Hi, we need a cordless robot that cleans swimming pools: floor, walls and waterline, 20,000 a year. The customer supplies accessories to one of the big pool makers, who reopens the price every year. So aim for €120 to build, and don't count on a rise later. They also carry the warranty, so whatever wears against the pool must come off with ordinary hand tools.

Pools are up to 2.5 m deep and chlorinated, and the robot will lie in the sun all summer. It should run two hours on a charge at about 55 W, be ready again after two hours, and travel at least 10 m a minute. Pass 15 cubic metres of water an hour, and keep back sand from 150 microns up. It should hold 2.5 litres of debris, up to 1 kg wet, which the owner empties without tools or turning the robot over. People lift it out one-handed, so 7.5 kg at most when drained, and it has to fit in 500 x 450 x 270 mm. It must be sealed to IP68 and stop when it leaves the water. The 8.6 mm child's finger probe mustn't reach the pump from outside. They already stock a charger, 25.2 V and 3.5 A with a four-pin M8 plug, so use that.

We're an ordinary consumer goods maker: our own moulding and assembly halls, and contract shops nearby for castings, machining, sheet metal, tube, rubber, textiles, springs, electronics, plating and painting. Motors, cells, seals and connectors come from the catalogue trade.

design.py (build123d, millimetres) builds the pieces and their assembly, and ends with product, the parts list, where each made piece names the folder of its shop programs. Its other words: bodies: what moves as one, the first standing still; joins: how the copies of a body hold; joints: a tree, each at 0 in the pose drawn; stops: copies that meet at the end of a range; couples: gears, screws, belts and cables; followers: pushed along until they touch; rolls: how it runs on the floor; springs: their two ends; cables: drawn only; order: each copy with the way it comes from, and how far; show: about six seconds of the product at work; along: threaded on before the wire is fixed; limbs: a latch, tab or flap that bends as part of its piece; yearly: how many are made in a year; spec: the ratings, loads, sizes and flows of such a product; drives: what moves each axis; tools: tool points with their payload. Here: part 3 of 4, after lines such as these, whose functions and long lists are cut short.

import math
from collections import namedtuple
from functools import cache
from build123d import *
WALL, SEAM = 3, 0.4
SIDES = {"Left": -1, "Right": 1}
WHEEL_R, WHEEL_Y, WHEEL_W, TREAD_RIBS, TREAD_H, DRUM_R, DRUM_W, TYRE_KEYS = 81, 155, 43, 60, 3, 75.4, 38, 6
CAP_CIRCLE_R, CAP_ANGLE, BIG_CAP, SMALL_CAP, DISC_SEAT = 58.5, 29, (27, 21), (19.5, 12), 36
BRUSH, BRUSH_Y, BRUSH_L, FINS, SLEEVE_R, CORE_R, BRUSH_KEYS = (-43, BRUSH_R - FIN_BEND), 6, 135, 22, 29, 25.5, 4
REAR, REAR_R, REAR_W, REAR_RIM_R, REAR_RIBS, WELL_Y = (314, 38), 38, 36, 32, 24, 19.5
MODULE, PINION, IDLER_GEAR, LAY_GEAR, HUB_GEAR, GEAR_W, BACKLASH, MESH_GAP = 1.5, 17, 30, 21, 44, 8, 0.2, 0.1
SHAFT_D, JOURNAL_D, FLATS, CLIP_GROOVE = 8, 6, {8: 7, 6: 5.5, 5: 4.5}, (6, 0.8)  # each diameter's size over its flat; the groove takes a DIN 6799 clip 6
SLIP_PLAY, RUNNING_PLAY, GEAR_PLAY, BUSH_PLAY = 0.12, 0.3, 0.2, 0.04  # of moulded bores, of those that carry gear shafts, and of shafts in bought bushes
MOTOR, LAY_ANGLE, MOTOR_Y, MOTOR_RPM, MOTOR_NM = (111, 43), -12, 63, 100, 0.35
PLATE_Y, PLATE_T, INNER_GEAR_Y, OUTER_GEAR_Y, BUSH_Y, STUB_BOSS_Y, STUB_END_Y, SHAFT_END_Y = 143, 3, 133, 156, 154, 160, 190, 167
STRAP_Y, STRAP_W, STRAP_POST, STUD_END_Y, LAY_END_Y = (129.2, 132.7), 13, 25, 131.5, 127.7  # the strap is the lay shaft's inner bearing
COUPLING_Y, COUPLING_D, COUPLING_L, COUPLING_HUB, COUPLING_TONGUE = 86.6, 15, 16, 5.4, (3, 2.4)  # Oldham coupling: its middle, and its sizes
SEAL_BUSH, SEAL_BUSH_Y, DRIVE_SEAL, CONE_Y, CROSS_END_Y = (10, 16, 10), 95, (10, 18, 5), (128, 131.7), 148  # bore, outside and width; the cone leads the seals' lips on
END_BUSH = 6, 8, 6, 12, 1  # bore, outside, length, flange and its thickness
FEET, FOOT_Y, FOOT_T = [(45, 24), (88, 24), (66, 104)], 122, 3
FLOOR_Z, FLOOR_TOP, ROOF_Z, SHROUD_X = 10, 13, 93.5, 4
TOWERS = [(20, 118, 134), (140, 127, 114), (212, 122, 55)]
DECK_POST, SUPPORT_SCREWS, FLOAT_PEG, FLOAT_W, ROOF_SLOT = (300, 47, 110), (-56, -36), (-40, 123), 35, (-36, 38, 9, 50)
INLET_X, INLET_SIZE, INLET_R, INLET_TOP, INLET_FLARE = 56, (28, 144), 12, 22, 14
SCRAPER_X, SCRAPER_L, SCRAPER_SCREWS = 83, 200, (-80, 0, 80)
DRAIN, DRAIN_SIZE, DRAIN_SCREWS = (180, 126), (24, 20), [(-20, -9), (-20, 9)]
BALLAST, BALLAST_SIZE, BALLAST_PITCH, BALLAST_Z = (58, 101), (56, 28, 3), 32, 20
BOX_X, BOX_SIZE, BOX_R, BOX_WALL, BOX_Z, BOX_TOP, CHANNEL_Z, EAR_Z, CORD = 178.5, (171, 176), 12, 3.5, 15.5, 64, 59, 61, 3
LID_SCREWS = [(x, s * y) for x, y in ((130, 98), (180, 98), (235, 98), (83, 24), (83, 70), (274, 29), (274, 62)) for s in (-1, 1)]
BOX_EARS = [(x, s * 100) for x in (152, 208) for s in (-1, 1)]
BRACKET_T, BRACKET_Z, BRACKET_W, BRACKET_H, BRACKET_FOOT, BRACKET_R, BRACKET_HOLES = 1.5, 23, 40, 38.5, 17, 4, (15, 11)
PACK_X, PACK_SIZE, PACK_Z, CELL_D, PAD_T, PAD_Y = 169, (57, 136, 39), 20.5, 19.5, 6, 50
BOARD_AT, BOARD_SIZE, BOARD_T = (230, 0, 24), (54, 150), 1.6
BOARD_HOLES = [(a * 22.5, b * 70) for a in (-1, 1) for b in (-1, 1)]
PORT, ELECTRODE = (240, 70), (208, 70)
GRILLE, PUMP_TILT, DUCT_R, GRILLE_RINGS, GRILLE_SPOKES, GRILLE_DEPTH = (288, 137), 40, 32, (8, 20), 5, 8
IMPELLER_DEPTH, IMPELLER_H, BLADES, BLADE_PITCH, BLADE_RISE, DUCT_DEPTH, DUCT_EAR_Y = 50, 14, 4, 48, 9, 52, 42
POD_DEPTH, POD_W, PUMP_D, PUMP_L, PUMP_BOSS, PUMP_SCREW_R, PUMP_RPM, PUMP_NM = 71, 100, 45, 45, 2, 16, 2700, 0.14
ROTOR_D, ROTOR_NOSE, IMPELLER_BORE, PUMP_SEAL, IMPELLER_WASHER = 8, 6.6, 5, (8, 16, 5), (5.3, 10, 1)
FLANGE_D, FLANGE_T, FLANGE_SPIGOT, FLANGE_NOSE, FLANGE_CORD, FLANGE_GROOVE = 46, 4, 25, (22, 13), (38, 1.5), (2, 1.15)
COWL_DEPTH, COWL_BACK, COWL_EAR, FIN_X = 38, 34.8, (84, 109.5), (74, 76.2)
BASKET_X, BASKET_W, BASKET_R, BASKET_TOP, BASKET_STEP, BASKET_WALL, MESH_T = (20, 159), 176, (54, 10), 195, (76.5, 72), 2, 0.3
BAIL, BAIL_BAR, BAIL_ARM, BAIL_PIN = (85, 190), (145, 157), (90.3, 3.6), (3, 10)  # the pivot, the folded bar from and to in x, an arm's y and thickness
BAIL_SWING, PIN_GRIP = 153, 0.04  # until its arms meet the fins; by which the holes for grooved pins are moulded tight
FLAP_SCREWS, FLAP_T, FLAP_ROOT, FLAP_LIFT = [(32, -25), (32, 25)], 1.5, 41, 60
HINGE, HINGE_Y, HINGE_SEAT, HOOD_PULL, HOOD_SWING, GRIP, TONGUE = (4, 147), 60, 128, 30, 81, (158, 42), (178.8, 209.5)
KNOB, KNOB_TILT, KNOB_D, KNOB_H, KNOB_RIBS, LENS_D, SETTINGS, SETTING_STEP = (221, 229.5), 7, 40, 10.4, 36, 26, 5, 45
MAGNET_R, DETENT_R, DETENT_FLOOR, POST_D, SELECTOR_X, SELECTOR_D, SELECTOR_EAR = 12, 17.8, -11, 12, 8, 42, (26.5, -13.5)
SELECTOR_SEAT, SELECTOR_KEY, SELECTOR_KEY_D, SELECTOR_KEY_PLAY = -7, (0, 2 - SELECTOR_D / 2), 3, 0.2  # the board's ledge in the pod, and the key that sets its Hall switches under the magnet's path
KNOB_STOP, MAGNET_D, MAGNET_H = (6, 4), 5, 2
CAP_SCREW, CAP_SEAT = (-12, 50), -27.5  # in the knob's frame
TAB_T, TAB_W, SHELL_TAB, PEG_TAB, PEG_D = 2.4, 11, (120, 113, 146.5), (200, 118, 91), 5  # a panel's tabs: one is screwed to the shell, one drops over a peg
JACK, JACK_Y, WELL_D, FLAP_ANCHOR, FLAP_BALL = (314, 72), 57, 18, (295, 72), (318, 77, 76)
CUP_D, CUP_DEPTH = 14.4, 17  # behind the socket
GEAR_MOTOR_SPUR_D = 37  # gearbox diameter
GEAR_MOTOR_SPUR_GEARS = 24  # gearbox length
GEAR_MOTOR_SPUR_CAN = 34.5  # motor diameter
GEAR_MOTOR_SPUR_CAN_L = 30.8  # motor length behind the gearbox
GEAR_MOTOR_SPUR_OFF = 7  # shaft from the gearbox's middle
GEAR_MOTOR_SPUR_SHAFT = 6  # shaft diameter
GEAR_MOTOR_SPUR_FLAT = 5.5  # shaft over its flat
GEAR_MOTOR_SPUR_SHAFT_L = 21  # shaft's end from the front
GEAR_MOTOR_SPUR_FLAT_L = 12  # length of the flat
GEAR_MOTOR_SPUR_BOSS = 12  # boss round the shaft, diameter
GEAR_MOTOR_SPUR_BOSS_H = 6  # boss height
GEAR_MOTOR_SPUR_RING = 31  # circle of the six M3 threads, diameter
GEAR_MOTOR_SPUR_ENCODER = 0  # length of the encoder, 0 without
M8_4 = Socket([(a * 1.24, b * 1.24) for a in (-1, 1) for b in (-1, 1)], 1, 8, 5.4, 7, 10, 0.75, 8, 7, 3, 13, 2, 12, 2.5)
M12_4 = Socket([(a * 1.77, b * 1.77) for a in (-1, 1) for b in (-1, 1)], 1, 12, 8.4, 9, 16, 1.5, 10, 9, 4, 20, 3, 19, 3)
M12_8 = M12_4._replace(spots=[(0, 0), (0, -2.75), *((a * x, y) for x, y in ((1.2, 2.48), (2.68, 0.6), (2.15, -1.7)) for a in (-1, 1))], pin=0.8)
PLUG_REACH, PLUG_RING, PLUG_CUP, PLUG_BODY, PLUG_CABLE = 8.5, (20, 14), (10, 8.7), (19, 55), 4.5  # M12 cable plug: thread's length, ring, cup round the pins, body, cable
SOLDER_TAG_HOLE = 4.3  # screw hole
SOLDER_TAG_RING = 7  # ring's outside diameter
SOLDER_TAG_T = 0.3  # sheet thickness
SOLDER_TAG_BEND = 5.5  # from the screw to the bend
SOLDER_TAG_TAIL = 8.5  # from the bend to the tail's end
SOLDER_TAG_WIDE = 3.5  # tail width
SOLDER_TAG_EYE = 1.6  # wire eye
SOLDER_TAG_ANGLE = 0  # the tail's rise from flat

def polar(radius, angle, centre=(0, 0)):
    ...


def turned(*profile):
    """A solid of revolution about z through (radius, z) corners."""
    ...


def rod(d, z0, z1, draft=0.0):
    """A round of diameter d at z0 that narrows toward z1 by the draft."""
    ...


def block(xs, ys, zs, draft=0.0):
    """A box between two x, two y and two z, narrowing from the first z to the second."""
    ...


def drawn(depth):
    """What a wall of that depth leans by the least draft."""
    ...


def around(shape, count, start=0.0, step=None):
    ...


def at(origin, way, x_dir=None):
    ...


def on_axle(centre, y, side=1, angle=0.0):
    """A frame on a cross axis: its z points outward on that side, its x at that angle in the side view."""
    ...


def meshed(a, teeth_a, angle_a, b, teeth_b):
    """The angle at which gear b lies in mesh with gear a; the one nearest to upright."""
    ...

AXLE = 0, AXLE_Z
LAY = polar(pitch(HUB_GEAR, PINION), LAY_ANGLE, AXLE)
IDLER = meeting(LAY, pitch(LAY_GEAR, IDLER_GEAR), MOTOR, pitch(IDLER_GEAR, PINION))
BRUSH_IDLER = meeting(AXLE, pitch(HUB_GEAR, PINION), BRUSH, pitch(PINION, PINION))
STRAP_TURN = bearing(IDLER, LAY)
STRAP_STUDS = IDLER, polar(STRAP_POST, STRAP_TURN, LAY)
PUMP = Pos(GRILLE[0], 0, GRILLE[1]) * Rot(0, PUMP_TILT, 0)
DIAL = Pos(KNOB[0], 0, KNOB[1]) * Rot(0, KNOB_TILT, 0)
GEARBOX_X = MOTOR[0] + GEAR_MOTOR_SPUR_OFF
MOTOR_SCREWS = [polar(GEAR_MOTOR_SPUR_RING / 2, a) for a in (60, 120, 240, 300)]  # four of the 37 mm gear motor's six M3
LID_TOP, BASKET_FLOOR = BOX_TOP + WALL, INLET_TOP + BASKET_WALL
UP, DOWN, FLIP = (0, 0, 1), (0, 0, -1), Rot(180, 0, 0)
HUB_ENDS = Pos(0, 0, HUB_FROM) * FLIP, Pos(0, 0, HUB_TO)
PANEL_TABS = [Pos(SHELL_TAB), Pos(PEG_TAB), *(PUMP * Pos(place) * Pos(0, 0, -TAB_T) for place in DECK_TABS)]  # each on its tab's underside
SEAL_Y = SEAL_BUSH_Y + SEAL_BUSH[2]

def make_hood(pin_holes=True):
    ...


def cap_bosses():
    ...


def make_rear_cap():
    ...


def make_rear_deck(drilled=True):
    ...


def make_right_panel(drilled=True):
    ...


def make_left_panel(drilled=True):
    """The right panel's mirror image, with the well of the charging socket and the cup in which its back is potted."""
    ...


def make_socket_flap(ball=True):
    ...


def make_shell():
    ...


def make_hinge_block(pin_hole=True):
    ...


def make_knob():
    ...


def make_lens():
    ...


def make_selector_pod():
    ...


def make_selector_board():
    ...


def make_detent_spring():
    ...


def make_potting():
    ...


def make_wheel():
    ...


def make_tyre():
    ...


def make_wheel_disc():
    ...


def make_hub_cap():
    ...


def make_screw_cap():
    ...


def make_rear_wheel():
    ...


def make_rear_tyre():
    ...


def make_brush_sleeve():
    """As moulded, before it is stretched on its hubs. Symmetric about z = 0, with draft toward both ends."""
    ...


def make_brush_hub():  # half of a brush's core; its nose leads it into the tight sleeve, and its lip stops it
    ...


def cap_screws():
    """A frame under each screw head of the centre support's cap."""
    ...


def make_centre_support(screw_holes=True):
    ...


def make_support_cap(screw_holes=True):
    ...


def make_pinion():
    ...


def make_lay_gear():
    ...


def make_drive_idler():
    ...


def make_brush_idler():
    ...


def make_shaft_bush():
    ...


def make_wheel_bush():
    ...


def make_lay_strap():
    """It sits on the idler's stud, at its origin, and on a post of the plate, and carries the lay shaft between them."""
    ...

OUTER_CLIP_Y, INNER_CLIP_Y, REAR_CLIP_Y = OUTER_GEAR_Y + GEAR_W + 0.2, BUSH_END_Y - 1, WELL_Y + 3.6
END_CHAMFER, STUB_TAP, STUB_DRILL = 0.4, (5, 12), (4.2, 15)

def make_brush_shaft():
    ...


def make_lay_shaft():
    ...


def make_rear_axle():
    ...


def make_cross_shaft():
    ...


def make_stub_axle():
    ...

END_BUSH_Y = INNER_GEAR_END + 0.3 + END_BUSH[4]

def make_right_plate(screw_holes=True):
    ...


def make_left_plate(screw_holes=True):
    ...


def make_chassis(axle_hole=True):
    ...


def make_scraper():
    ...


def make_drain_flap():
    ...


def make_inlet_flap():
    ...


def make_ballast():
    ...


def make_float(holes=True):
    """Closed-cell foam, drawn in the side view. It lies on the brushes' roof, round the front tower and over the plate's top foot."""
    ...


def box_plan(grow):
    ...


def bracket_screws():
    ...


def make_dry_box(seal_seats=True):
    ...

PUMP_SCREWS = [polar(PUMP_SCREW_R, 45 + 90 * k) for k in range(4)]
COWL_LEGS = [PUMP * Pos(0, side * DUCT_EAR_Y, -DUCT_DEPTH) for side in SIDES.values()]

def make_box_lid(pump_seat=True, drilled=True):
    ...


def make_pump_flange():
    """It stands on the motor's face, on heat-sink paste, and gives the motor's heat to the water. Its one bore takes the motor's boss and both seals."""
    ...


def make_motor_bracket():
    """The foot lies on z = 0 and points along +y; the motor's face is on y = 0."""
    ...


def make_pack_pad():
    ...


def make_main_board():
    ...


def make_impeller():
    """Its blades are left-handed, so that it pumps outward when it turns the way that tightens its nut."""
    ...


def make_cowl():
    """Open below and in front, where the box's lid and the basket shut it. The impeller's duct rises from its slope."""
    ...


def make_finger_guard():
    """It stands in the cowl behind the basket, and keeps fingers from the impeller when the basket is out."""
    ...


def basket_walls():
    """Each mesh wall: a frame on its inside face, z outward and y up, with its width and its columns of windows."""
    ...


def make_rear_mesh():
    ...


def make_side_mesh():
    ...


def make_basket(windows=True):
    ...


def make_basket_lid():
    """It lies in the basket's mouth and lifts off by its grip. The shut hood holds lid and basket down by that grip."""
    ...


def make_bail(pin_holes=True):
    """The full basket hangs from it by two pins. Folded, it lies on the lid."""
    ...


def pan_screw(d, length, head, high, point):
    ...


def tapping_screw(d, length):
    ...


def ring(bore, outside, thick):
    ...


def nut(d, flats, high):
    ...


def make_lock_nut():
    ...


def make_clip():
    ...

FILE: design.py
def pin(d, z0, z1):
    with BuildPart() as body:
        add(rod(d, z0, z1))
        chamfer(body.edges().filter_by(GeomType.CIRCLE), 0.2)
    return body.part


def lip_seal(d, outside, wide):
    r, h = d / 2, (outside - d) / 2
    case = [(0.93, 0), (1, 0.1), (1, 0.9), (0.93, 1), (0.76, 1), (0.72, 0.95), (0.72, 0.28)]
    lip = [(0.3, 0.28), (0.25, 0.42), (0.4, 0.6), (0.4, 0.88), (0.23, 0.95), (0, 0.72), (0.205, 0.28), (0.22, 0)]
    with BuildPart() as seal:
        add(turned(*[(r + a * h, b * wide) for a, b in case], *[(r + a * wide, b * wide) for a, b in lip]))
    return seal.part


def make_flange_ring():
    bore, cord = FLANGE_CORD
    with BuildPart() as seal:
        Torus((bore + cord) / 2, cord / 2)
    return seal.part


def make_seal_bush():
    with BuildPart() as bush:
        add(ring(*SEAL_BUSH))
        chamfer(bush.edges().filter_by(GeomType.CIRCLE), 0.4)
    return bush.part


def make_end_bush():
    bore, outside, length, flange, lip = END_BUSH
    with BuildPart() as bush:
        add(turned((bore / 2 + 0.3, lip), (flange / 2, lip), (flange / 2, 0), (outside / 2, 0), (outside / 2, lip - length + 0.5), (outside / 2 - 0.3, lip - length), (bore / 2, lip - length), (bore / 2, lip - 0.3)))
    return bush.part


def coupling_tongue(grow=0.0):
    """On the hub at +z from the coupling's middle; it lies at 45 degrees to the set screw."""
    (wide, high), face = COUPLING_TONGUE, COUPLING_L / 2 - COUPLING_HUB
    return Rot(0, 0, 45) * block((-10, 10), (-wide / 2 - grow, wide / 2 + grow), (face - high - grow, face + 1))


def make_coupling_hub():
    face, end = COUPLING_L / 2 - COUPLING_HUB, COUPLING_L / 2
    with BuildPart() as hub:
        add([rod(COUPLING_D, face, end), coupling_tongue() & rod(COUPLING_D - 0.5, -1, end)])
        add([rod(JOURNAL_D + 0.02, -1, end), at((0, 0, (face + end) / 2), (1, 0, 0)) * rod(3, 0, COUPLING_D)], mode=Mode.SUBTRACT)
    return hub.part


def make_coupling_disc():
    face = COUPLING_L / 2 - COUPLING_HUB
    with BuildPart() as disc:
        add(rod(COUPLING_D - 0.5, -face, face))
        add([end * coupling_tongue(0.02) for end in (Location(), FLIP)], mode=Mode.SUBTRACT)
    return disc.part


def make_lid_ring():
    path = box_plan(1.95).wire()
    with BuildPart() as cord:
        with BuildSketch(Plane(path @ 0, z_dir=path % 0)):
            Circle(CORD / 2)
        sweep(path=path)
    return cord.part


def make_gear_motor_spur_motor():
    end = -GEAR_MOTOR_SPUR_GEARS - GEAR_MOTOR_SPUR_CAN_L
    top = Align.CENTER, Align.CENTER, Align.MAX
    with BuildPart() as motor:
        with Locations((0, -GEAR_MOTOR_SPUR_OFF, 0)):
            Cylinder(GEAR_MOTOR_SPUR_D / 2, 3, align=top)  # front plate
            Cylinder(GEAR_MOTOR_SPUR_D / 2 - 0.3, GEAR_MOTOR_SPUR_GEARS, align=top)
            with Locations((0, 0, 1 - GEAR_MOTOR_SPUR_GEARS)):
                Cylinder(GEAR_MOTOR_SPUR_D / 2, 1, align=top)
            with Locations((0, 0, -GEAR_MOTOR_SPUR_GEARS)):
                Cylinder(GEAR_MOTOR_SPUR_CAN / 2, GEAR_MOTOR_SPUR_CAN_L, align=top)
            with PolarLocations(GEAR_MOTOR_SPUR_RING / 2, 6, 30):
                Cylinder(1.5, 6, mode=Mode.SUBTRACT)
        fillet(motor.edges().filter_by(GeomType.CIRCLE).group_by(Axis.Z)[0], 2)
        Cylinder(GEAR_MOTOR_SPUR_BOSS / 2, GEAR_MOTOR_SPUR_BOSS_H, align=(Align.CENTER, Align.CENTER, Align.MIN))
        Cylinder(GEAR_MOTOR_SPUR_SHAFT / 2 + 0.03, 2 * GEAR_MOTOR_SPUR_BOSS_H, mode=Mode.SUBTRACT)
        with Locations((0, -GEAR_MOTOR_SPUR_OFF, end)):
            Cylinder(5, 2.5, align=top)  # rear bearing
        with Locations((-11, -GEAR_MOTOR_SPUR_OFF, end), (11, -GEAR_MOTOR_SPUR_OFF, end)):
            Box(0.5, 3, 6, align=top)  # terminals
        if GEAR_MOTOR_SPUR_ENCODER:
            with Locations((0, -GEAR_MOTOR_SPUR_OFF, end - 2.5)):
                Cylinder(GEAR_MOTOR_SPUR_CAN / 2 - 1, 1.6, align=top)  # its board, on the rear bearing and terminals
                Cylinder(7, GEAR_MOTOR_SPUR_ENCODER - 2.5, align=top)  # magnet on the motor's rear shaft
                with Locations((0, -11, 0)):
                    Box(15, 6, 7, align=top)  # plug for six wires
    return motor.part


def make_gear_motor_spur_shaft():
    with BuildPart() as shaft:
        with Locations((0, 0, -GEAR_MOTOR_SPUR_BOSS_H + 0.1)):
            Cylinder(GEAR_MOTOR_SPUR_SHAFT / 2, GEAR_MOTOR_SPUR_SHAFT_L + GEAR_MOTOR_SPUR_BOSS_H - 0.1, align=(Align.CENTER, Align.CENTER, Align.MIN))
        chamfer(shaft.edges().group_by(Axis.Z)[-1], 0.5)
        with Locations((0, GEAR_MOTOR_SPUR_FLAT - GEAR_MOTOR_SPUR_SHAFT / 2, GEAR_MOTOR_SPUR_SHAFT_L - GEAR_MOTOR_SPUR_FLAT_L)):
            Box(GEAR_MOTOR_SPUR_SHAFT, GEAR_MOTOR_SPUR_SHAFT, GEAR_MOTOR_SPUR_FLAT_L, align=(Align.CENTER, Align.MIN, Align.MIN), mode=Mode.SUBTRACT)
    return shaft.part


def make_pump_motor():
    r, bore, boss_r = PUMP_D / 2, ROTOR_D / 2 + 0.05, PUMP_SEAL[1] / 2 - 0.02
    with BuildPart() as motor:
        add(turned((bore, PUMP_BOSS), (boss_r, PUMP_BOSS), (boss_r, 0), (r - 0.5, 0), (r, -0.5), (r, -8), (r - 0.4, -8), (r - 0.4, 8 - PUMP_L), (r, 8 - PUMP_L), (r, 2 - PUMP_L), (r - 2, -PUMP_L), (0, -PUMP_L), (0, 3 - PUMP_L), (bore, 3 - PUMP_L), (bore, 9 - PUMP_L), (11.5, 9 - PUMP_L), (11.5, -7), (bore, -7)))
        add([Pos(spot) * rod(3, -6, 1) for spot in PUMP_SCREWS], mode=Mode.SUBTRACT)
    return motor.part


IMPELLER_SEAT = POD_DEPTH + WALL - IMPELLER_DEPTH
IMPELLER_TOP = IMPELLER_SEAT + IMPELLER_H
ROTOR_SHOULDER, ROTOR_END = IMPELLER_SEAT - IMPELLER_WASHER[2], IMPELLER_TOP + 9


def make_pump_rotor():
    """A cone of 15 degrees leads the seals' lips on; its end is the shoulder for the impeller's washer."""
    cone = ROTOR_SHOULDER - (ROTOR_D - ROTOR_NOSE) / 2 / math.tan(math.radians(15))
    with BuildPart() as rotor:
        add([turned((0, 3.2 - PUMP_L), (ROTOR_D / 2, 3.2 - PUMP_L), (ROTOR_D / 2, cone), (ROTOR_NOSE / 2, ROTOR_SHOULDER), (0, ROTOR_SHOULDER)), pin(IMPELLER_BORE, cone, ROTOR_END), rod(22, 9.3 - PUMP_L, -7.3)])
        add(block((FLATS[IMPELLER_BORE] - IMPELLER_BORE / 2, 4), (-4, 4), (IMPELLER_SEAT - 0.5, ROTOR_END + 1)), mode=Mode.SUBTRACT)
    return rotor.part


def make_pack():
    length, width, high = PACK_SIZE
    with BuildPart() as pack:
        add([on_axle((a * (length - CELL_D) / 2, z), 0) * rod(CELL_D, -width / 2, width / 2) for a in (-1, 0, 1) for z in (CELL_D / 2, high - CELL_D / 2)])
        add(block((CELL_D / 2 - length / 2, length / 2 - CELL_D / 2), (-width / 2, width / 2), (3, high - 3)))
    return pack.part


def socket_shell(size):
    with BuildPart() as shell:
        add([rod(size.thread, -size.tail, size.face), rod(size.flange, -size.flange_t, 0)])
        chamfer(shell.faces().sort_by(Axis.Z)[-1].edges(), 0.4)
        Hole(size.mate / 2)
    return shell.part


def socket_insert(size):
    with BuildPart() as insert:
        add([rod(size.mate, -size.tail, size.face - size.deep), rod(size.core, -size.tail, size.face - 0.5)])
        add(block((-0.45, 0.45), (size.core / 2 - 0.35, size.core), (size.face - size.deep, size.face)), mode=Mode.SUBTRACT)  # the keyway
        with Locations(*size.spots):
            Hole(size.pin / 2 + 0.2)
    return insert.part


def socket_contacts(size):
    low, high = -size.tail - size.cup, size.face - 0.8
    contact = rod(size.pin + 0.4, low, high) - [rod(size.pin + 0.04, *ends) for ends in ((high - size.deep, high), (low, low + size.cup - 0.8))]
    with BuildPart() as contacts:
        add([Pos(spot) * contact for spot in size.spots])
    return contacts.part


def socket_nut(size):
    return nut(size.thread, size.nut, size.nut_t)


def plug_body(size):
    (cup_d, core), (d, length), neck = PLUG_CUP, PLUG_BODY, PLUG_RING[1] + 0.1
    with BuildPart() as body:
        add(turned((core / 2, 0.4), (cup_d / 2, 0.4), (cup_d / 2, neck), (d / 2, neck), (d / 2, length - 10), (d / 2 - 0.8, length - 10), (d / 2 - 0.8, length), (PLUG_CABLE / 2, length), (PLUG_CABLE / 2, length - 12), (0, length - 12), (0, PLUG_REACH + 0.5), (core / 2, PLUG_REACH + 0.5)))
        add(block((-0.35, 0.35), (core / 2 - 0.25, core / 2 + 0.25), (0.4, PLUG_REACH + 0.9)))  # the key
        add(plug_pins(size), mode=Mode.SUBTRACT)
    return body.part


def plug_ring(size):
    d, length = PLUG_RING
    with BuildPart() as nut_ring:
        add([pin(size.mate, 0, length - 1), rod(d, PLUG_REACH, length)])
        add(around(block((d / 2 - 0.35, d), (-0.35, 0.35), (PLUG_REACH, length)), 24), mode=Mode.SUBTRACT)
        Hole(PLUG_CUP[0] / 2 + 0.1)
    return nut_ring.part


def plug_pins(size):
    with BuildPart() as pins:
        add([Pos(spot) * pin(size.pin, 1.5, PLUG_RING[1]) for spot in size.spots])
        add([Pos(spot) * rod(size.pin + 0.6, PLUG_REACH + 2, PLUG_RING[1]) for spot in size.spots])  # their solder ends are moulded in
    return pins.part


def make_jack_potting():
    r, flange, tail, end = CUP_D / 2, M8_4.flange / 2, M8_4.thread / 2, WALL + 1 - CUP_DEPTH
    with BuildPart() as resin:
        add(turned((flange, 0), (r, 0), (r + drawn(-end), end), (2.5, end), (2.5, -M8_4.tail), (tail, -M8_4.tail), (tail, -M8_4.flange_t), (flange, -M8_4.flange_t)))
    return resin.part


def make_solder_tag_tag():
    with BuildPart() as tag:
        Cylinder(SOLDER_TAG_RING / 2, SOLDER_TAG_T, align=(Align.CENTER, Align.CENTER, Align.MIN))
        with Locations((SOLDER_TAG_BEND / 2, 0, SOLDER_TAG_T / 2)):
            Box(SOLDER_TAG_BEND, SOLDER_TAG_WIDE, SOLDER_TAG_T)
        with Locations(Location((SOLDER_TAG_BEND, 0, SOLDER_TAG_T / 2), (90, 0, 0))):
            Cylinder(SOLDER_TAG_T / 2, SOLDER_TAG_WIDE)  # rounds the bend
        with Locations(Location((SOLDER_TAG_BEND, 0, SOLDER_TAG_T / 2), (0, -SOLDER_TAG_ANGLE, 0))):
            with Locations(((SOLDER_TAG_TAIL - SOLDER_TAG_WIDE / 2) / 2, 0, 0)):
                Box(SOLDER_TAG_TAIL - SOLDER_TAG_WIDE / 2, SOLDER_TAG_WIDE, SOLDER_TAG_T)
            with Locations((SOLDER_TAG_TAIL - SOLDER_TAG_WIDE / 2, 0, 0)):
                Cylinder(SOLDER_TAG_WIDE / 2, SOLDER_TAG_T)
                Cylinder(SOLDER_TAG_EYE / 2, 3 * SOLDER_TAG_T, mode=Mode.SUBTRACT)
        Cylinder(SOLDER_TAG_HOLE / 2, 3 * SOLDER_TAG_T, mode=Mode.SUBTRACT)
    return tag.part


# ---------------------------------------------------------------- places
LAY_TURN = meshed(AXLE, HUB_GEAR, CAP_ANGLE, LAY, PINION)
IDLER_TURN = meshed(LAY, LAY_GEAR, LAY_TURN, IDLER, IDLER_GEAR)
MOTOR_TURN = meshed(IDLER, IDLER_GEAR, IDLER_TURN, MOTOR, PINION)
BRUSH_IDLER_TURN = meshed(AXLE, HUB_GEAR, CAP_ANGLE, BRUSH_IDLER, PINION)
BRUSH_TURN = meshed(BRUSH_IDLER, PINION, BRUSH_IDLER_TURN, BRUSH, PINION)
PUMP_FACE = PUMP * Pos(0, 0, -POD_DEPTH - WALL)
KNOB_OFF = DIAL * Rot(0, 0, -90)


def pair(centre, y, angle=0.0):
    """Left, then right."""
    return [on_axle(centre, y, side, angle) for side in SIDES.values()]


def mirrored(x, y, z, way=UP):
    return [at((x, side * y, z), (way[0], side * way[1], way[2])) for side in SIDES.values()]


WHEELS = pair(AXLE, WHEEL_Y, CAP_ANGLE)
SCREW_CAPS = [wheel * Rot(0, 0, a) * Pos(CAP_CIRCLE_R, 0) for wheel in WHEELS for a in (0, 120, 240)]
BRUSHES = pair(BRUSH, BRUSH_Y + BRUSH_L / 2, BRUSH_TURN)
CLIPS = [place for centre, y, angle in ((LAY, INNER_CLIP_Y, 0), (LAY, OUTER_CLIP_Y, 180), (BRUSH, OUTER_CLIP_Y, 0), (REAR, REAR_CLIP_Y, -90), (BRUSH, INNER_CLIP_Y, 0)) for place in pair(centre, y + 0.05, angle)]
IDLER_WASHERS, SUPPORT = pair(BRUSH_IDLER, OUTER_CLIP_Y), on_axle(BRUSH, 0, -1)
COUPLINGS, SET_SCREW_Z = pair(MOTOR, COUPLING_Y, MOTOR_TURN), (COUPLING_L - COUPLING_HUB) / 2
COUPLING_HUBS = [place * end for place in COUPLINGS for end in (FLIP, Location())]
JACK_SEAT, (CHARGE_PORT, KNOB_PORT), PLUG_FRONT = on_axle(JACK, JACK_Y - WALL, -1), mirrored(*PORT, BOX_TOP), M12_4.face - PLUG_REACH
CHARGE_PLUG, KNOB_PLUG = mirrored(*PORT, BOX_TOP + PLUG_FRONT)
MESHES = [place * Pos(0, 0, -MESH_T) for place, *_ in basket_walls()]

# Thread-forming screws: (diameter, length), then the places for each job; a head looks along its place's z.
SCREWS = {
    (4.2, 13): {"shell": [place for x, y, z in TOWERS for place in mirrored(x, y, z - 3, DOWN)]},
    (3.5, 13): {
        "disc": [place * Pos(0, 0, DISC_SEAT + WALL) for place in SCREW_CAPS],
        "lid": [Pos(*spot, LID_TOP) for spot in LID_SCREWS],
        "box": [Pos(*spot, BOX_TOP) for spot in BOX_EARS],
        "cowl": mirrored(*COWL_EAR, LID_TOP + WALL),
        "support": [Pos(SUPPORT_SCREWS[0], 0, ROOF_Z + WALL)],
        "handle": [Pos(SUPPORT_SCREWS[1], 0, ROOF_Z + 2 * WALL)],
        "plate": [place for x, z in FEET for place in mirrored(x, FOOT_Y, z + FOOT_T)],
        "idler": [place * Pos(0, 0, 0.8) for place in IDLER_WASHERS],
        "strap": [place * FLIP for centre in STRAP_STUDS for place in pair(centre, STRAP_Y[0])],
        "hinge": mirrored(HINGE[0], HINGE_Y, HINGE_SEAT - WALL, DOWN),
        "cap": [place * Pos(0, 0, CAP_SEAT) * FLIP for place in cap_bosses()],
        "panel": [place for tab in PANEL_TABS[2:] for place in mirrored(*tab.position, tuple(-tab.z_axis.direction))],
        "tab": mirrored(*SHELL_TAB[:2], SHELL_TAB[2] + TAB_T),
        "deck": mirrored(*DECK_POST[:2], DECK_POST[2] + WALL),
    },
    (3.5, 32): {"support cap": [SUPPORT * seat for seat in cap_screws()]},
    (2.9, 9.5): {
        "duct": [leg * Pos(0, 0, WALL) for leg in COWL_LEGS],
        "bracket": [Pos(*spot, BRACKET_Z + BRACKET_T) for spot in bracket_screws()],
        "board": [Pos(BOARD_AT) * Pos(*spot, BOARD_T) for spot in BOARD_HOLES],
        "scraper": [at((SCRAPER_X, y, FLOOR_Z - 2), DOWN) for y in SCRAPER_SCREWS],
        "drain": [place for dx, dy in DRAIN_SCREWS for place in mirrored(DRAIN[0] + dx, DRAIN[1] + dy, FLOOR_Z - FLAP_T, DOWN)],
        "ballast": [place for a in (-1, 1) for place in mirrored(BALLAST[0] + a * BALLAST_PITCH / 2, BALLAST[1], BALLAST_Z + BALLAST_SIZE[2])],
        "pod": [DIAL * Pos(SELECTOR_X, side * SELECTOR_EAR[0], SELECTOR_EAR[1] - 2) * FLIP for side in SIDES.values()],
        "flap": [Pos(*spot, BASKET_FLOOR + FLAP_T) for spot in FLAP_SCREWS],
    },
}


def screws(size):
    screw = tapping_screw(*size)
    return [place * screw for places in SCREWS[size].values() for place in places]


def copies(shape, places):
    return [place * shape for place in places]


if __name__ == "__main__":
    assembly = Compound(children=[
        make_chassis(),  # Chassis-1
        make_shell(),  # Body shell-1
        make_hood(),  # Hood-1
        make_rear_cap(),  # Rear cap-1
        make_rear_deck(),  # Rear deck-1
        make_left_panel(),  # Left panel-1
        make_right_panel(),  # Right panel-1
        make_socket_flap(),  # Socket flap-1
        JACK_SEAT * socket_shell(M8_4),  # Socket shell-1
        JACK_SEAT * socket_insert(M8_4),  # Socket insert-1
        JACK_SEAT * socket_contacts(M8_4),  # Socket contacts-1
        JACK_SEAT * Pos(0, 0, WALL) * socket_nut(M8_4),  # Socket nut-1
        JACK_SEAT * make_jack_potting(),  # Socket potting-1
        *copies(make_hinge_block(), mirrored(HINGE[0], HINGE_Y, HINGE_SEAT)),  # Hinge block
        *copies(pin(3, 0, 16), pair(HINGE, HINGE_Y - 8)),  # Hinge pin
        KNOB_OFF * make_knob(),  # Knob-1
        KNOB_OFF * Pos(MAGNET_R, 0, 0.8) * pin(MAGNET_D, 0, MAGNET_H),  # Magnet-1
        DIAL * make_lens(),  # Lens-1
        DIAL * make_selector_pod(),  # Selector pod-1
        DIAL * Pos(SELECTOR_X, 0, SELECTOR_SEAT - BOARD_T) * make_selector_board(),  # Selector board-1
        DIAL * Pos(SELECTOR_X, 0) * make_potting(),  # Potting-1
        DIAL * Pos(-DETENT_R, 0, -0.92) * Sphere(2),  # Detent ball-1
        DIAL * Pos(-DETENT_R, 0, DETENT_FLOOR) * make_detent_spring(),  # Detent spring-1
        *copies(make_wheel(), WHEELS),  # Wheel
        *copies(make_tyre(), WHEELS),  # Tyre
        *copies(make_wheel_disc(), WHEELS),  # Wheel disc
        *copies(make_hub_cap(), [place * Pos(0, 0, WHEEL_W) for place in WHEELS]),  # Hub cap
        *copies(make_screw_cap(), [place * Pos(0, 0, WHEEL_W) for place in SCREW_CAPS]),  # Screw cap
        *copies(make_wheel_bush(), [place * end for place in WHEELS for end in HUB_ENDS]),  # Wheel bush
        *copies(make_stub_axle(), pair(AXLE, 0)),  # Stub axle
        *copies(ring(5.3, 15, 1), pair(AXLE, STUB_END_Y)),  # Axle washer
        *copies(pan_screw(5, 10, 9.5, 3.7, 0.6), pair(AXLE, STUB_END_Y + 1)),  # Axle screw
        *copies(make_brush_sleeve(), BRUSHES),  # Brush sleeve
        *copies(make_brush_hub(), [place * end for place in BRUSHES for end in (FLIP, Location())]),  # Brush hub
        *copies(make_brush_shaft(), pair(BRUSH, 0, BRUSH_TURN)),  # Brush shaft
        SUPPORT * make_centre_support(),  # Centre support-1
        SUPPORT * make_support_cap(),  # Support cap-1
        on_axle(REAR, 0) * make_rear_wheel(),  # Rear wheel-1
        on_axle(REAR, 0, 1, -90) * make_rear_tyre(),  # Rear tyre-1
        on_axle(REAR, 0) * make_rear_axle(),  # Rear axle-1
        make_left_plate(),  # Left plate-1
        make_right_plate(),  # Right plate-1
        *copies(make_shaft_bush(), pair(LAY, BUSH_Y) + pair(BRUSH, BUSH_Y)),  # Shaft bush
        *copies(make_lay_shaft(), pair(LAY, 0, LAY_TURN)),  # Lay shaft
        *copies(make_lay_strap(), pair(IDLER, 0, STRAP_TURN)),  # Lay strap
        *copies(make_pinion(), pair(MOTOR, INNER_GEAR_Y, MOTOR_TURN) + pair(LAY, OUTER_GEAR_Y, LAY_TURN) + pair(BRUSH, OUTER_GEAR_Y, BRUSH_TURN)),  # Pinion
        *copies(make_lay_gear(), pair(LAY, INNER_GEAR_Y, LAY_TURN)),  # Lay gear
        *copies(make_drive_idler(), pair(IDLER, INNER_GEAR_Y, IDLER_TURN)),  # Drive idler
        *copies(make_brush_idler(), pair(BRUSH_IDLER, OUTER_GEAR_Y, BRUSH_IDLER_TURN)),  # Brush idler
        *copies(ring(3.9, 11, 0.8), IDLER_WASHERS),  # Idler washer
        *copies(make_clip(), CLIPS),  # Clip
        make_dry_box(),  # Dry box-1
        make_box_lid(),  # Box lid-1
        Pos(0, 0, BOX_TOP - 1.15) * make_lid_ring(),  # Lid O-ring-1

        *copies(make_gear_motor_spur_motor(), [place * Rot(0, 0, 90) for place in pair(MOTOR, MOTOR_Y)]),  # Gear motor
        *copies(make_gear_motor_spur_shaft(), [place * Rot(0, 0, -90) for place in pair(MOTOR, MOTOR_Y, MOTOR_TURN)]),  # Gear motor shaft
        *copies(make_motor_bracket(), [Pos(GEARBOX_X, side * MOTOR_Y, BRACKET_Z) * Rot(0, 0, 90 - 90 * side) for side in SIDES.values()]),  # Motor bracket
        *copies(pan_screw(3, 4, 5.6, 2.4, 0.36), [place * Pos(spot) for place in pair((GEARBOX_X, MOTOR[1]), MOTOR_Y + BRACKET_T) for spot in MOTOR_SCREWS]),  # Motor screw
        *copies(make_cross_shaft(), pair(MOTOR, 0, MOTOR_TURN)),  # Cross shaft
        *copies(make_coupling_hub(), COUPLING_HUBS),  # Coupling hub
        *copies(make_coupling_disc(), COUPLINGS),  # Coupling disc
        *copies(pin(3, -4, 0), [hub * at((FLATS[JOURNAL_D] - JOURNAL_D / 2 + 4, 0, SET_SCREW_Z), (1, 0, 0)) for hub in COUPLING_HUBS]),  # Set screw
        *copies(make_seal_bush(), pair(MOTOR, SEAL_BUSH_Y)),  # Seal bush
        *copies(lip_seal(SEAL_BUSH[0] - BUSH_PLAY, *DRIVE_SEAL[1:]), pair(MOTOR, SEAL_Y) + pair(MOTOR, SEAL_Y + DRIVE_SEAL[2])),  # Drive seal
        *copies(make_end_bush(), [place * FLIP for place in pair(MOTOR, END_BUSH_Y)]),  # End bush
        Pos(PACK_X, 0, PACK_Z) * make_pack(),  # Battery pack-1
        *copies(make_pack_pad(), mirrored(PACK_X, PAD_Y, BOX_TOP - PAD_T)),  # Pack pad
        Pos(BOARD_AT) * make_main_board(),  # Main board-1
        PUMP_FACE * make_pump_motor(),  # Pump motor-1
        PUMP_FACE * make_pump_rotor(),  # Pump rotor-1
        PUMP_FACE * make_pump_flange(),  # Pump flange-1
        PUMP_FACE * Pos(0, 0, WALL + FLANGE_GROOVE[1] / 2) * make_flange_ring(),  # Flange O-ring-1
        *copies(lip_seal(*PUMP_SEAL), [PUMP_FACE * Pos(0, 0, PUMP_BOSS + k * PUMP_SEAL[2]) for k in range(2)]),  # Pump seal
        *copies(pan_screw(3, 12, 5.6, 2.4, 0.36), [PUMP_FACE * Pos(*spot, WALL + FLANGE_T) for spot in PUMP_SCREWS]),  # Pump screw
        PUMP_FACE * Pos(0, 0, IMPELLER_SEAT) * make_impeller(),  # Impeller-1
        *copies(ring(*IMPELLER_WASHER), [PUMP_FACE * Pos(0, 0, z) for z in (ROTOR_SHOULDER, IMPELLER_TOP)]),  # Impeller washer
        PUMP_FACE * Pos(0, 0, IMPELLER_TOP + IMPELLER_WASHER[2]) * make_lock_nut(),  # Impeller nut-1
        make_cowl(),  # Cowl-1
        make_finger_guard(),  # Finger guard-1
        KNOB_PORT * socket_shell(M12_8),  # Knob port shell-1
        KNOB_PORT * socket_insert(M12_8),  # Knob port insert-1
        KNOB_PORT * socket_contacts(M12_8),  # Knob port contacts-1
        KNOB_PORT * Pos(0, 0, WALL) * socket_nut(M12_8),  # Knob port nut-1
        KNOB_PLUG * plug_body(M12_8),  # Knob plug body-1
        KNOB_PLUG * plug_ring(M12_8),  # Knob plug ring-1
        KNOB_PLUG * plug_pins(M12_8),  # Knob plug pins-1
        CHARGE_PORT * socket_shell(M12_4),  # Charge port shell-1
        CHARGE_PORT * socket_insert(M12_4),  # Charge port insert-1
        CHARGE_PORT * socket_contacts(M12_4),  # Charge port contacts-1
        CHARGE_PORT * Pos(0, 0, WALL) * socket_nut(M12_4),  # Charge port nut-1
        CHARGE_PLUG * plug_body(M12_4),  # Charge plug body-1
        CHARGE_PLUG * plug_ring(M12_4),  # Charge plug ring-1
        CHARGE_PLUG * plug_pins(M12_4),  # Charge plug pins-1
        *copies(pan_screw(4, 8, 8, 3.1, 0.48), mirrored(*ELECTRODE, LID_TOP)),  # Electrode
        *copies(make_solder_tag_tag(), [Pos(ELECTRODE[0], side * ELECTRODE[1], BOX_TOP - SOLDER_TAG_T) * Rot(0, 0, -90 * side) for side in SIDES.values()]),  # Electrode tag
        *copies(nut(4, 7, 3.2), mirrored(*ELECTRODE, BOX_TOP - SOLDER_TAG_T, DOWN)),  # Electrode nut
        make_basket(),  # Basket-1
        make_basket_lid(),  # Basket lid-1
        make_bail(),  # Bail-1
        *copies(pin(BAIL_PIN[0], -BAIL_PIN[1], 0), pair(BAIL, BAIL_ARM[0] + BAIL_ARM[1] / 2 + 0.1)),  # Bail pin
        MESHES[0] * make_rear_mesh(),  # Rear mesh-1
        *copies(make_side_mesh(), MESHES[1:]),  # Side mesh
        make_inlet_flap(),  # Inlet flap-1
        *copies(make_drain_flap(), [Pos(DRAIN[0], side * DRAIN[1], FLOOR_Z - FLAP_T) for side in SIDES.values()]),  # Drain flap
        Pos(SCRAPER_X, 0, FLOOR_Z) * make_scraper(),  # Scraper-1
        *copies(make_ballast(), [Pos(BALLAST[0], side * BALLAST[1], BALLAST_Z) for side in SIDES.values()]),  # Ballast
        *copies(make_float(), [on_axle((0, 0), side * FLOAT_PEG[1], -1) for side in (1, -1)]),  # Float
        *screws((4.2, 13)),  # Screw 4.2x13
        *screws((3.5, 13)),  # Screw 3.5x13
        *screws((3.5, 32)),  # Screw 3.5x32
        *screws((2.9, 9.5)),  # Screw 2.9x9.5
    ])


# ---------------------------------------------------------------- the product
TEAL, BLACK, WHITE, GREY = "#35b6b8 plastic", "#1c1c1e plastic", "white plastic", "grey plastic"
RUBBER, STAINLESS, ACETAL = "black rubber", "stainless steel 316", "acetal (POM)"
MADE = {
    ("ASA", TEAL): ["Hood", "Rear cap", "Left panel", "Right panel"],
    ("TPE", TEAL): ["Hub cap", "Screw cap"],
    ("ASA", BLACK): ["Body shell", "Rear deck", "Wheel disc", "Knob"],
    ("ABS", BLACK): ["Chassis", "Brush hub"],
    ("PC-ABS", GREY): ["Dry box", "Box lid"],
    ("PC", "clear"): ["Selector pod"],
    ("PC", "dark grey plastic"): ["Lens"],
    ("PP-GF30", BLACK): ["Left plate", "Right plate", "Impeller", "Cowl", "Finger guard", "Bail"],
    ("PP", "dark grey plastic"): ["Basket", "Basket lid"],
    (ACETAL, BLACK): ["Wheel", "Rear wheel", "Centre support", "Support cap", "Hinge block"],
    (ACETAL, WHITE): ["Pinion", "Lay gear", "Wheel bush", "Shaft bush", "Lay strap"],
    (ACETAL, GREY): ["Drive idler", "Brush idler"],
    ("TPE", RUBBER): ["Tyre", "Rear tyre", "Scraper", "Brush sleeve"],
    ("silicone", RUBBER): ["Socket flap", "Inlet flap", "Drain flap"],
    ("foam", GREY): ["Float", "Pack pad"],
    ("fabric", WHITE): ["Rear mesh", "Side mesh"],  # woven polypropylene, 120 micron, heat-welded to the inside of the basket
    (STAINLESS, "stainless steel"): ["Stub axle", "Brush shaft", "Lay shaft", "Cross shaft", "Rear axle", "Ballast"],
    ("stainless steel 304", "stainless steel"): ["Detent spring"],
    ("galvanised steel DX51D", "zinc steel"): ["Motor bracket"],
    ("aluminium 6061-T6", "aluminium"): ["Pump flange"],
    ("FR4", "green plastic"): ["Main board", "Selector board"],
}
# The axle, motor and set screws carry a patch of thread lock
# The gear motor allows its screws 3 mm, and they enter 2.5.
STANDARD = {
    "Detent ball": "BALL 4", "Clip": "DIN6799 6", "Axle screw": "ISO7045 M5x10", "Motor screw": "ISO7045 M3x4", "Set screw": "ISO4026 M3x4",
    "Electrode nut": "ISO4032 M4", "Impeller nut": "ISO7040 M5", "Impeller washer": "ISO7089 M5", **{f"Screw {d}x{length}": f"TAPPING {d}x{length}" for d, length in SCREWS},
}
GEAR_MOTOR = f"gear motor 37 mm, 12 V, {MOTOR_RPM} rpm, {MOTOR_NM} N m"
PUMP_MOTOR = f"brushless DC motor 45 mm, 18 V, 50 W, {PUMP_RPM} rpm, {PUMP_NM} N m, two ball bearings, 8 mm stainless shaft"
COUPLING = f"Oldham coupling {COUPLING_D} x {COUPLING_L}, bores {JOURNAL_D}, 1.6 N m, 1 mm of offset"
SOCKET, CABLE_PLUG = "circular connector M{} A, {} pins, panel, rear mount with O-ring, IP68, 30 V, {} A", "circular connector M{} A, {} pins, cable plug with O-ring, IP68, 30 V, {} A"
NICKEL_BRASS, GOLD_BRASS = "brass, nickel plated", "brass, gold plated"
SEALING_SCREW = "self-sealing pan screw M{} x {}, A4, with a silicone O-ring under its head"
SHAFT_SEAL = "rotary shaft seal {} x {} x {}, {}, stainless spring, packed with waterproof grease"


def thread(d, lead, start, end, male=False):
    return {"male": male, "d": d, "pitch": lead, "from": start, "to": end}


def unit(name, material, finish, grams, *threads):
    return {"bought": name, "material": material, "finish": finish, "grams": grams, **({"threads": threads} if threads else {})}


def socket_unit(name, size, amps, grams):
    sold = SOCKET.format(size.mate, len(size.spots), amps)
    shell, insert, contacts, lock_nut = grams
    return {
        f"{name} shell": unit(sold, NICKEL_BRASS, "nickel", shell, thread(size.thread, size.pitch, [0, 0, 0], [0, 0, size.face], True), thread(size.mate, 1, [0, 0, size.face - size.deep], [0, 0, size.face])),
        f"{name} insert": unit(sold, "pa66", "black plastic", insert),
        f"{name} contacts": unit(sold, GOLD_BRASS, "gold", contacts),
        f"{name} nut": unit(sold, NICKEL_BRASS, "nickel", lock_nut, thread(size.thread, size.pitch, [0, 0, 0], [0, 0, size.nut_t])),
    }


def plug_unit(name, size, amps):
    sold = CABLE_PLUG.format(size.mate, len(size.spots), amps)
    return {
        f"{name} body": unit(sold, "pa66", "black plastic", 8.9),
        f"{name} ring": unit(sold, NICKEL_BRASS, "nickel", 13.5, thread(size.mate, 1, [0, 0, 0], [0, 0, PLUG_REACH], True)),
        f"{name} pins": unit(sold, GOLD_BRASS, "gold", 0.35),
    }


pieces = {name: {"folder": name.lower().replace(" ", "_"), "material": material, "finish": finish} for (material, finish), names in MADE.items() for name in names}
pieces |= {name: {"bought": standard, "material": STAINLESS, "finish": "stainless steel"} for name, standard in STANDARD.items()}
pieces |= {
    "Magnet": {"bought": f"MAGNET {MAGNET_D}x{MAGNET_H}"},  # epoxy-coated, and covered by its glue
    **socket_unit("Socket", M8_4, 3, (4.5, 0.7, 0.6, 1)),
    **socket_unit("Charge port", M12_4, 4, (17.1, 2, 0.8, 2.8)), **plug_unit("Charge plug", M12_4, 4),
    **socket_unit("Knob port", M12_8, 2, (17.1, 2, 1.1, 2.8)), **plug_unit("Knob plug", M12_8, 2),
    "Pump screw": unit(SEALING_SCREW.format(3, 12), STAINLESS, "stainless steel", 1, thread(3, 0.5, [0, 0, 0], [0, 0, -12], True)),
    "Electrode": unit(SEALING_SCREW.format(4, 8), STAINLESS, "stainless steel", 1.7, thread(4, 0.7, [0, 0, 0], [0, 0, -8], True)),
    "Gear motor": unit(GEAR_MOTOR, "steel", "zinc steel", 158, *(thread(3, 0.5, [*hole, 0], [*hole, -3]) for hole in (polar(GEAR_MOTOR_SPUR_RING / 2, a, (0, -GEAR_MOTOR_SPUR_OFF)) for a in range(30, 360, 60)))),
    "Gear motor shaft": unit(GEAR_MOTOR, "steel", "steel", 7),
    "Pump motor": unit(PUMP_MOTOR, "aluminium", "aluminium", 235, *(thread(3, 0.5, [*polar(PUMP_SCREW_R, a), 0], [*polar(PUMP_SCREW_R, a), -6]) for a in range(45, 360, 90))),
    "Pump rotor": unit(PUMP_MOTOR, STAINLESS, "stainless steel", 100, thread(IMPELLER_BORE, 0.8, [0, 0, IMPELLER_TOP - 1], [0, 0, ROTOR_END], True)),
    "Coupling hub": unit(COUPLING, "aluminium", "aluminium", 2.4, thread(3, 0.5, [COUPLING_D / 2, 0, SET_SCREW_Z], [JOURNAL_D / 2, 0, SET_SCREW_Z])),
    "Coupling disc": unit(COUPLING, ACETAL, BLACK, 0.9),
    "Seal bush": unit("plain bush {} x {} x {}, oil-filled sintered bronze, ISO 2795".format(*SEAL_BUSH), "sintered bronze", "bronze", 8),
    "End bush": unit("flanged plain bush {} x {} x {}, polymer for use under water".format(*END_BUSH), "plastic", "dark grey plastic", 0.3),
    "Battery pack": unit("lithium-ion pack 6S2P 18650, 21.6 V 6 Ah, with protection board, balancer and thermistor", "plastic", "blue plastic", 600),
    "Drive seal": unit(SHAFT_SEAL.format(*DRIVE_SEAL, "type A, nbr"), "rubber NBR", RUBBER, 1.7),
    "Pump seal": unit(SHAFT_SEAL.format(*PUMP_SEAL, "pressure type for 2 bar at 3000 rpm, fkm"), "rubber FKM", RUBBER, 2),
    "Flange O-ring": {"bought": "ORING {}x{}".format(*FLANGE_CORD), "material": "rubber FKM", "finish": RUBBER},
    "Lid O-ring": unit("O-ring 213 x 3, silicone, 50 Shore A", "silicone", RUBBER, 6),
    "Hinge pin": unit("centre-grooved pin ISO8742 3 x 16, A4", STAINLESS, "stainless steel", 0.9),
    "Bail pin": unit("half-length grooved pin ISO8741 {} x {}, A4".format(*BAIL_PIN), STAINLESS, "stainless steel", 0.55),
    "Axle washer": unit("large washer ISO7093 M5, 15 x 1, A4", STAINLESS, "stainless steel", 1.2),
    "Idler washer": unit("large washer ISO7093 M3.5, 11 x 0.8, A4", STAINLESS, "stainless steel", 0.5),
    "Electrode tag": unit("solder tag M4, straight", "brass, tinned", "tinned", 0.15),
    "Potting": unit("polyurethane potting resin", "resin", BLACK, 7),
    "Socket potting": unit("polyurethane potting resin", "resin", BLACK, 1.5),
}
pieces["Stub axle"]["threads"] = [thread(STUB_TAP[0], 0.8, [0, 0, STUB_END_Y], [0, 0, STUB_END_Y - STUB_TAP[1]])]


def named(name, *numbers):
    return [f"{name}-{k}" for k in numbers or (1,)]


def job(name):
    """The screws of a job: each one's name and place."""
    for (d, length), jobs in SCREWS.items():
        places = [(task, place) for task, group in jobs.items() for place in group]
        yield from ((f"Screw {d}x{length}-{k + 1}", place) for k, (task, place) in enumerate(places) if task == name)


def way(place, axis=UP):
    return [round(v, 5) for v in (place * Pos(axis)).position - place.position]


def put(names, direction, travel=250):
    return {"put": [names] if isinstance(names, str) else names, "from": list(direction), "travel": travel}


def drive_in(name, which=slice(None), travel=250):
    chosen = list(job(name))[which]
    return put([screw for screw, _ in chosen], way(chosen[0][1]), travel)


def group(name, first, *steps):
    return {"group": name, "steps": [{"put": [first] if isinstance(first, str) else first}, *steps]}


def spot(centre, y=0.0):
    return [centre[0], y, centre[1]]


def hinge(name, centre, y=0.0, **more):
    return {"name": name, "type": "hinge", "on": "frame", "moves": name, "at": spot(centre, y), "axis": [0, 1, 0], **more}


def latch(side, s):
    (x, z), (y0, y1) = TONGUE, sorted((s * (GRIP[1] - 2.2), s * (GRIP[1] + 7)))
    return {"name": f"{side.lower()} latch", "of": "Rear cap-1", "box": [[x - 3, y0, z - 1], [x + 5.5, y1, z + 17.5]], "at": [x + 3.8, s * (GRIP[1] + 2), z + 18.5], "axis": [0, 1, 0], "range": [-6, 0]}


PUMP_WAY, DIAL_WAY, GEAR_RATIO = way(PUMP), way(DIAL), HUB_GEAR * LAY_GEAR / PINION**2
BACK, DIAL_DOWN = way(PUMP, DOWN), way(DIAL, DOWN)
bodies = {
    "frame": [],
    "rear wheel": ["Rear wheel-1", "Rear tyre-1"],
    "impeller": ["Pump rotor-1", "Impeller-1", *named("Impeller washer", 1, 2), "Impeller nut-1"],
    "knob": ["Knob-1", "Magnet-1"],
    "detent": ["Detent ball-1"],
    "socket flap": ["Socket flap-1"],
    "hood": ["Hood-1", *named("Hinge pin", 1, 2)],
    "basket": ["Basket-1", "Basket lid-1", "Rear mesh-1", *named("Side mesh", 1, 2), "Inlet flap-1", *(screw for screw, _ in job("flap"))],
    "bail": ["Bail-1", *named("Bail pin", 1, 2)],
}
joints = [
    hinge("rear wheel", REAR),
    hinge("hood", HINGE, range=[-HOOD_SWING, 0], holds_by="hand"),
    {"name": "impeller", "type": "hinge", "on": "frame", "moves": "impeller", "at": spot(GRILLE), "axis": PUMP_WAY},
    {"name": "knob", "type": "hinge", "on": "frame", "moves": "knob", "at": spot(KNOB), "axis": DIAL_WAY, "range": [0, (SETTINGS - 1) * SETTING_STEP], "holds_by": ["Detent ball-1", "Knob-1"]},
    {"name": "detent", "type": "slide", "on": "frame", "moves": "detent", "at": list((DIAL * Pos(-DETENT_R, 0, -1)).position), "axis": DIAL_WAY, "range": [-0.8, 0]},
    {"name": "socket flap", "type": "slide", "on": "frame", "moves": "socket flap", "at": spot(JACK, -JACK_Y), "axis": [0, -1, 0], "range": [0, 40], "comes_out": True, "holds_by": ["Socket flap-1", "Left panel-1"]},
    {"name": "basket", "type": "slide", "on": "frame", "moves": "basket", "at": [INLET_X, 0, INLET_TOP], "axis": UP, "range": [0, 220], "after": {"hood": -HOOD_SWING}, "comes_out": True, "holds_by": "hand"},
    {"name": "bail", "type": "hinge", "on": "basket", "moves": "bail", "at": spot(BAIL), "axis": [0, -1, 0], "range": [0, BAIL_SWING], "after": {"hood": -HOOD_SWING}, "holds_by": "hand"},
]
joins = [
    ["Magnet-1", "Knob-1", "glue"], ["Lens-1", "Selector pod-1", "weld"], ["Potting-1", "Selector pod-1", "glue"], ["Potting-1", "Selector board-1", "glue"], ["Socket potting-1", "Left panel-1", "glue"],
    ["Rear tyre-1", "Rear wheel-1", "press"], *([seal, "Pump flange-1", "press"] for seal in named("Pump seal", 1, 2)), ["Basket lid-1", "Basket-1", "rests"], ["Finger guard-1", "Cowl-1", "weld"],
    *([f"{port} insert-1", f"{port} shell-1", "press"] for port in ("Knob port", "Charge port")),
    *([cloth, "Basket-1", "weld"] for cloth in ("Rear mesh-1", *named("Side mesh", 1, 2))),
]
couples, drives, sub_groups, in_box, on_box, on_chassis, last = [], [], [], [], [], [], []
for n, (side, s) in enumerate(SIDES.items(), 1):
    one = lambda name, first=0: f"{name}-{first + n}"
    two = lambda name: named(name, 2 * n - 1, 2 * n)
    key, out, inward, plate, caps = side.lower(), (0, s, 0), (0, -s, 0), f"{side} plate-1", named("Screw cap", *range(3 * n - 2, 3 * n + 1))
    disc_screws, own = slice(3 * n - 3, 3 * n), slice(n - 1, None, 2)
    bodies |= {
        f"{key} wheel": [one("Wheel"), one("Tyre"), one("Wheel disc"), one("Hub cap"), *caps, *two("Wheel bush"), *drive_in("disc", disc_screws)["put"]],
        f"{key} lay shaft": [one("Lay shaft"), one("Lay gear"), one("Pinion", 2), one("Clip"), one("Clip", 2)],
        f"{key} idler": [one("Drive idler")],
        f"{key} motor": [one("Gear motor shaft"), *two("Coupling hub"), one("Coupling disc"), *two("Set screw"), one("Cross shaft"), one("Pinion")],
        f"{key} brush idler": [one("Brush idler")],
        f"{key} brush": [one("Brush shaft"), one("Brush sleeve"), *two("Brush hub"), one("Pinion", 4), one("Clip", 4), one("Clip", 8)],
    }
    joints += [hinge(f"{key} {name}", centre, s * y) for name, centre, y in (("wheel", AXLE, 175), ("lay shaft", LAY, BUSH_Y), ("idler", IDLER, INNER_GEAR_Y), ("motor", MOTOR, SEAL_Y), ("brush idler", BRUSH_IDLER, OUTER_GEAR_Y), ("brush", BRUSH, BUSH_Y))]
    meshes = [
        ("lay shaft", "wheel", HUB_GEAR / PINION, one("Pinion", 2), one("Wheel")),
        ("idler", "lay shaft", LAY_GEAR / IDLER_GEAR, one("Drive idler"), one("Lay gear")),
        ("motor", "idler", IDLER_GEAR / PINION, one("Pinion"), one("Drive idler")),
        ("brush idler", "wheel", HUB_GEAR / PINION, one("Brush idler"), one("Wheel")),
        ("brush", "brush idler", 1, one("Pinion", 4), one("Brush idler")),
    ]
    couples += [{"follows": f"{key} {a}", "drive": f"{key} {b}", "ratio": -ratio, "between": between} for a, b, ratio, *between in meshes]
    drives.append({"joint": f"{key} wheel", "by": [one("Gear motor"), one("Gear motor shaft")], "rated": round(0.85 * MOTOR_NM * GEAR_RATIO, 2), "peak": 1.8, "speed": round(6 * 0.75 * MOTOR_RPM / GEAR_RATIO)})  # loaded, the motor keeps three quarters of its free speed
    joins += [
        *([a, one("Wheel"), "press"] for a in (one("Tyre"), *two("Wheel bush"))), *([cap, one("Wheel disc"), "press"] for cap in (one("Hub cap"), *caps)),
        *([one("Brush sleeve"), hub, "press"] for hub in two("Brush hub")),
        *([a, plate, "press"] for a in (one("Stub axle"), one("Shaft bush"), one("Shaft bush", 2), one("End bush"))),
        *([a, "Dry box-1", "press"] for a in (one("Seal bush"), one("Drive seal"), one("Drive seal", 2))),
        [one("Hinge pin"), "Hood-1", "press"], [one("Bail pin"), "Bail-1", "press"], [one("Float"), "Chassis-1", "press"], [one("Pack pad"), "Box lid-1", "glue"],
    ]
    set_screw_way = way(COUPLINGS[n - 1], (1, 0, 0))
    sub_groups += [
        group(f"{key} gear motor", [one("Gear motor"), one("Gear motor shaft")], put(one("Motor bracket"), out, 40), put(named("Motor screw", *range(4 * n - 3, 4 * n + 1)), out, 40)),
        group(f"{key} cross shaft", [*two("Coupling hub"), one("Coupling disc")], put(one("Cross shaft"), out), put(two("Set screw")[1], set_screw_way)),
        group(f"{key} brush", one("Brush sleeve"), put(two("Brush hub")[0], inward), put(two("Brush hub")[1], out), put(one("Brush shaft"), out), put(one("Clip", 8), (-1, 0, 0))),
        group(
            f"{key} side", plate, put([one("Stub axle"), one("End bush")], inward), put([one("Shaft bush"), one("Shaft bush", 2)], out), put(one("Lay shaft"), out),
            put(one("Clip"), (-1, 0, 0)), put(one("Lay gear"), inward), put(one("Pinion", 2), out), put(one("Clip", 2), (1, 0, 0)),
            put(one("Drive idler"), inward), put(one("Lay strap"), inward), drive_in("strap", own),
            put(one("Brush idler"), out), put(one("Idler washer"), out), drive_in("idler", own),
        ),
        group(f"{key} wheel", one("Wheel"), put(two("Wheel bush")[0], inward), put(two("Wheel bush")[1], out), put(one("Tyre"), out)),
    ]
    in_box += [
        put(f"@{key} gear motor", UP), drive_in("bracket", slice(2 * n - 2, 2 * n)), put(f"@{key} cross shaft", out), put(two("Set screw")[0], set_screw_way),
        put(one("Seal bush"), out), put(one("Drive seal"), out), put(one("Drive seal", 2), out),
    ]
    on_box.append(put(one("Pinion"), out))
    on_chassis += [put(f"@{key} brush", out), put(f"@{key} side", out), drive_in("plate", own), put(one("Pinion", 4), out), put(one("Clip", 4), (-1, 0, 0))]
    last += [put(f"@{key} wheel", out), put(one("Axle washer"), out), put(one("Axle screw"), out), put(one("Wheel disc"), out), drive_in("disc", disc_screws), put([one("Hub cap"), *caps], out)]


def parts(name, *kinds):
    return [f"{name} {kind}-1" for kind in kinds]


order = [
    *sub_groups,
    group("pump motor", ["Pump motor-1", "Pump rotor-1"]),
    group("pump flange", "Pump flange-1", put("Flange O-ring-1", BACK)),
    *(group(name.lower(), parts(name, "shell", "insert", "contacts")) for name in ("Socket", "Knob port", "Charge port")),
    *(group(name.lower(), parts(name, "body", "ring", "pins")) for name in ("Knob plug", "Charge plug")),
    group(
        "lid", "Box lid-1", put("@pump flange", PUMP_WAY), put("@pump motor", BACK), put(named("Pump screw", 1, 2, 3, 4), PUMP_WAY), put("Pump seal-1", PUMP_WAY), put("Pump seal-2", PUMP_WAY),
        put("@knob port", DOWN), put("@charge port", DOWN), put(["Knob port nut-1", "Charge port nut-1"], UP), put(named("Electrode", 1, 2), UP),
        put(named("Electrode tag", 1, 2), DOWN), put(named("Electrode nut", 1, 2), DOWN), put(named("Pack pad", 1, 2), DOWN),
    ),
    group(
        "sealed unit", "Dry box-1", *in_box, put("Main board-1", UP), drive_in("board"), put("Battery pack-1", UP), put("Lid O-ring-1", UP), put("@lid", UP), drive_in("lid"),
        *(put(name, PUMP_WAY) for name in ("Impeller washer-1", "Impeller-1", "Impeller washer-2", "Impeller nut-1")), *on_box,
    ),
    group("centre support", "Centre support-1", put("Support cap-1", (-1, 0, 0)), drive_in("support cap")),
    group("cowl", "Cowl-1", put("Finger guard-1", DOWN)),
    group("rear wheel", "Rear wheel-1", put("Rear tyre-1", (0, 1, 0))),
    group(
        "basket", "Basket-1", *({"put": [cloth], "path": [way(place, (0, 0, -8)), [0, 0, 200]]} for cloth, place in zip(("Rear mesh-1", "Side mesh-1", "Side mesh-2"), MESHES)),
        put("Inlet flap-1", UP), drive_in("flap"), put("Basket lid-1", UP), put("Bail-1", UP), put("Bail pin-1", (0, -1, 0)), put("Bail pin-2", (0, 1, 0)),
    ),
    group("selector", "Selector pod-1", put("Selector board-1", DIAL_DOWN), {"put": ["Potting-1"], "in_place": "poured"}),
    group("knob", "Knob-1", put("Magnet-1", DIAL_DOWN)),
    group(
        "tail", "Rear cap-1", put("@selector", DIAL_DOWN), drive_in("pod"), put("Detent spring-1", DIAL_WAY), put("Detent ball-1", DIAL_WAY), put("@knob", DIAL_WAY), put("Lens-1", DIAL_WAY),
        put("Rear deck-1", DIAL_DOWN), drive_in("cap"),
    ),
    group("left panel", "Left panel-1", put("@socket", (0, 1, 0)), put("Socket nut-1", (0, -1, 0)), {"put": ["Socket potting-1"], "in_place": "poured"}, put("Socket flap-1", (0, -1, 0))),
    group("back", "@tail", put("@left panel", (0, -1, 0)), put("Right panel-1", (0, 1, 0)), drive_in("panel")),
    group("hood", "Hood-1", put(named("Hinge block", 1, 2), DOWN), put("Hinge pin-1", (0, -1, 0)), put("Hinge pin-2", (0, 1, 0))),
    group("top", "Body shell-1", put("@back", UP), drive_in("tab"), {"put": ["@hood"], "path": [[-2, 0, 1.5], [0, 0, 150]]}, drive_in("hinge")),
    {"put": ["Chassis-1"]},
    put("Scraper-1", DOWN), drive_in("scraper"), put(named("Drain flap", 1, 2), DOWN), drive_in("drain"), put(named("Ballast", 1, 2), UP), drive_in("ballast"),
    put("@rear wheel", DOWN), put("Rear axle-1", (0, 1, 0)), put(named("Clip", 7, 8), UP), put("@centre support", DOWN), drive_in("support"),
    put("@sealed unit", UP), drive_in("box"), *on_chassis,
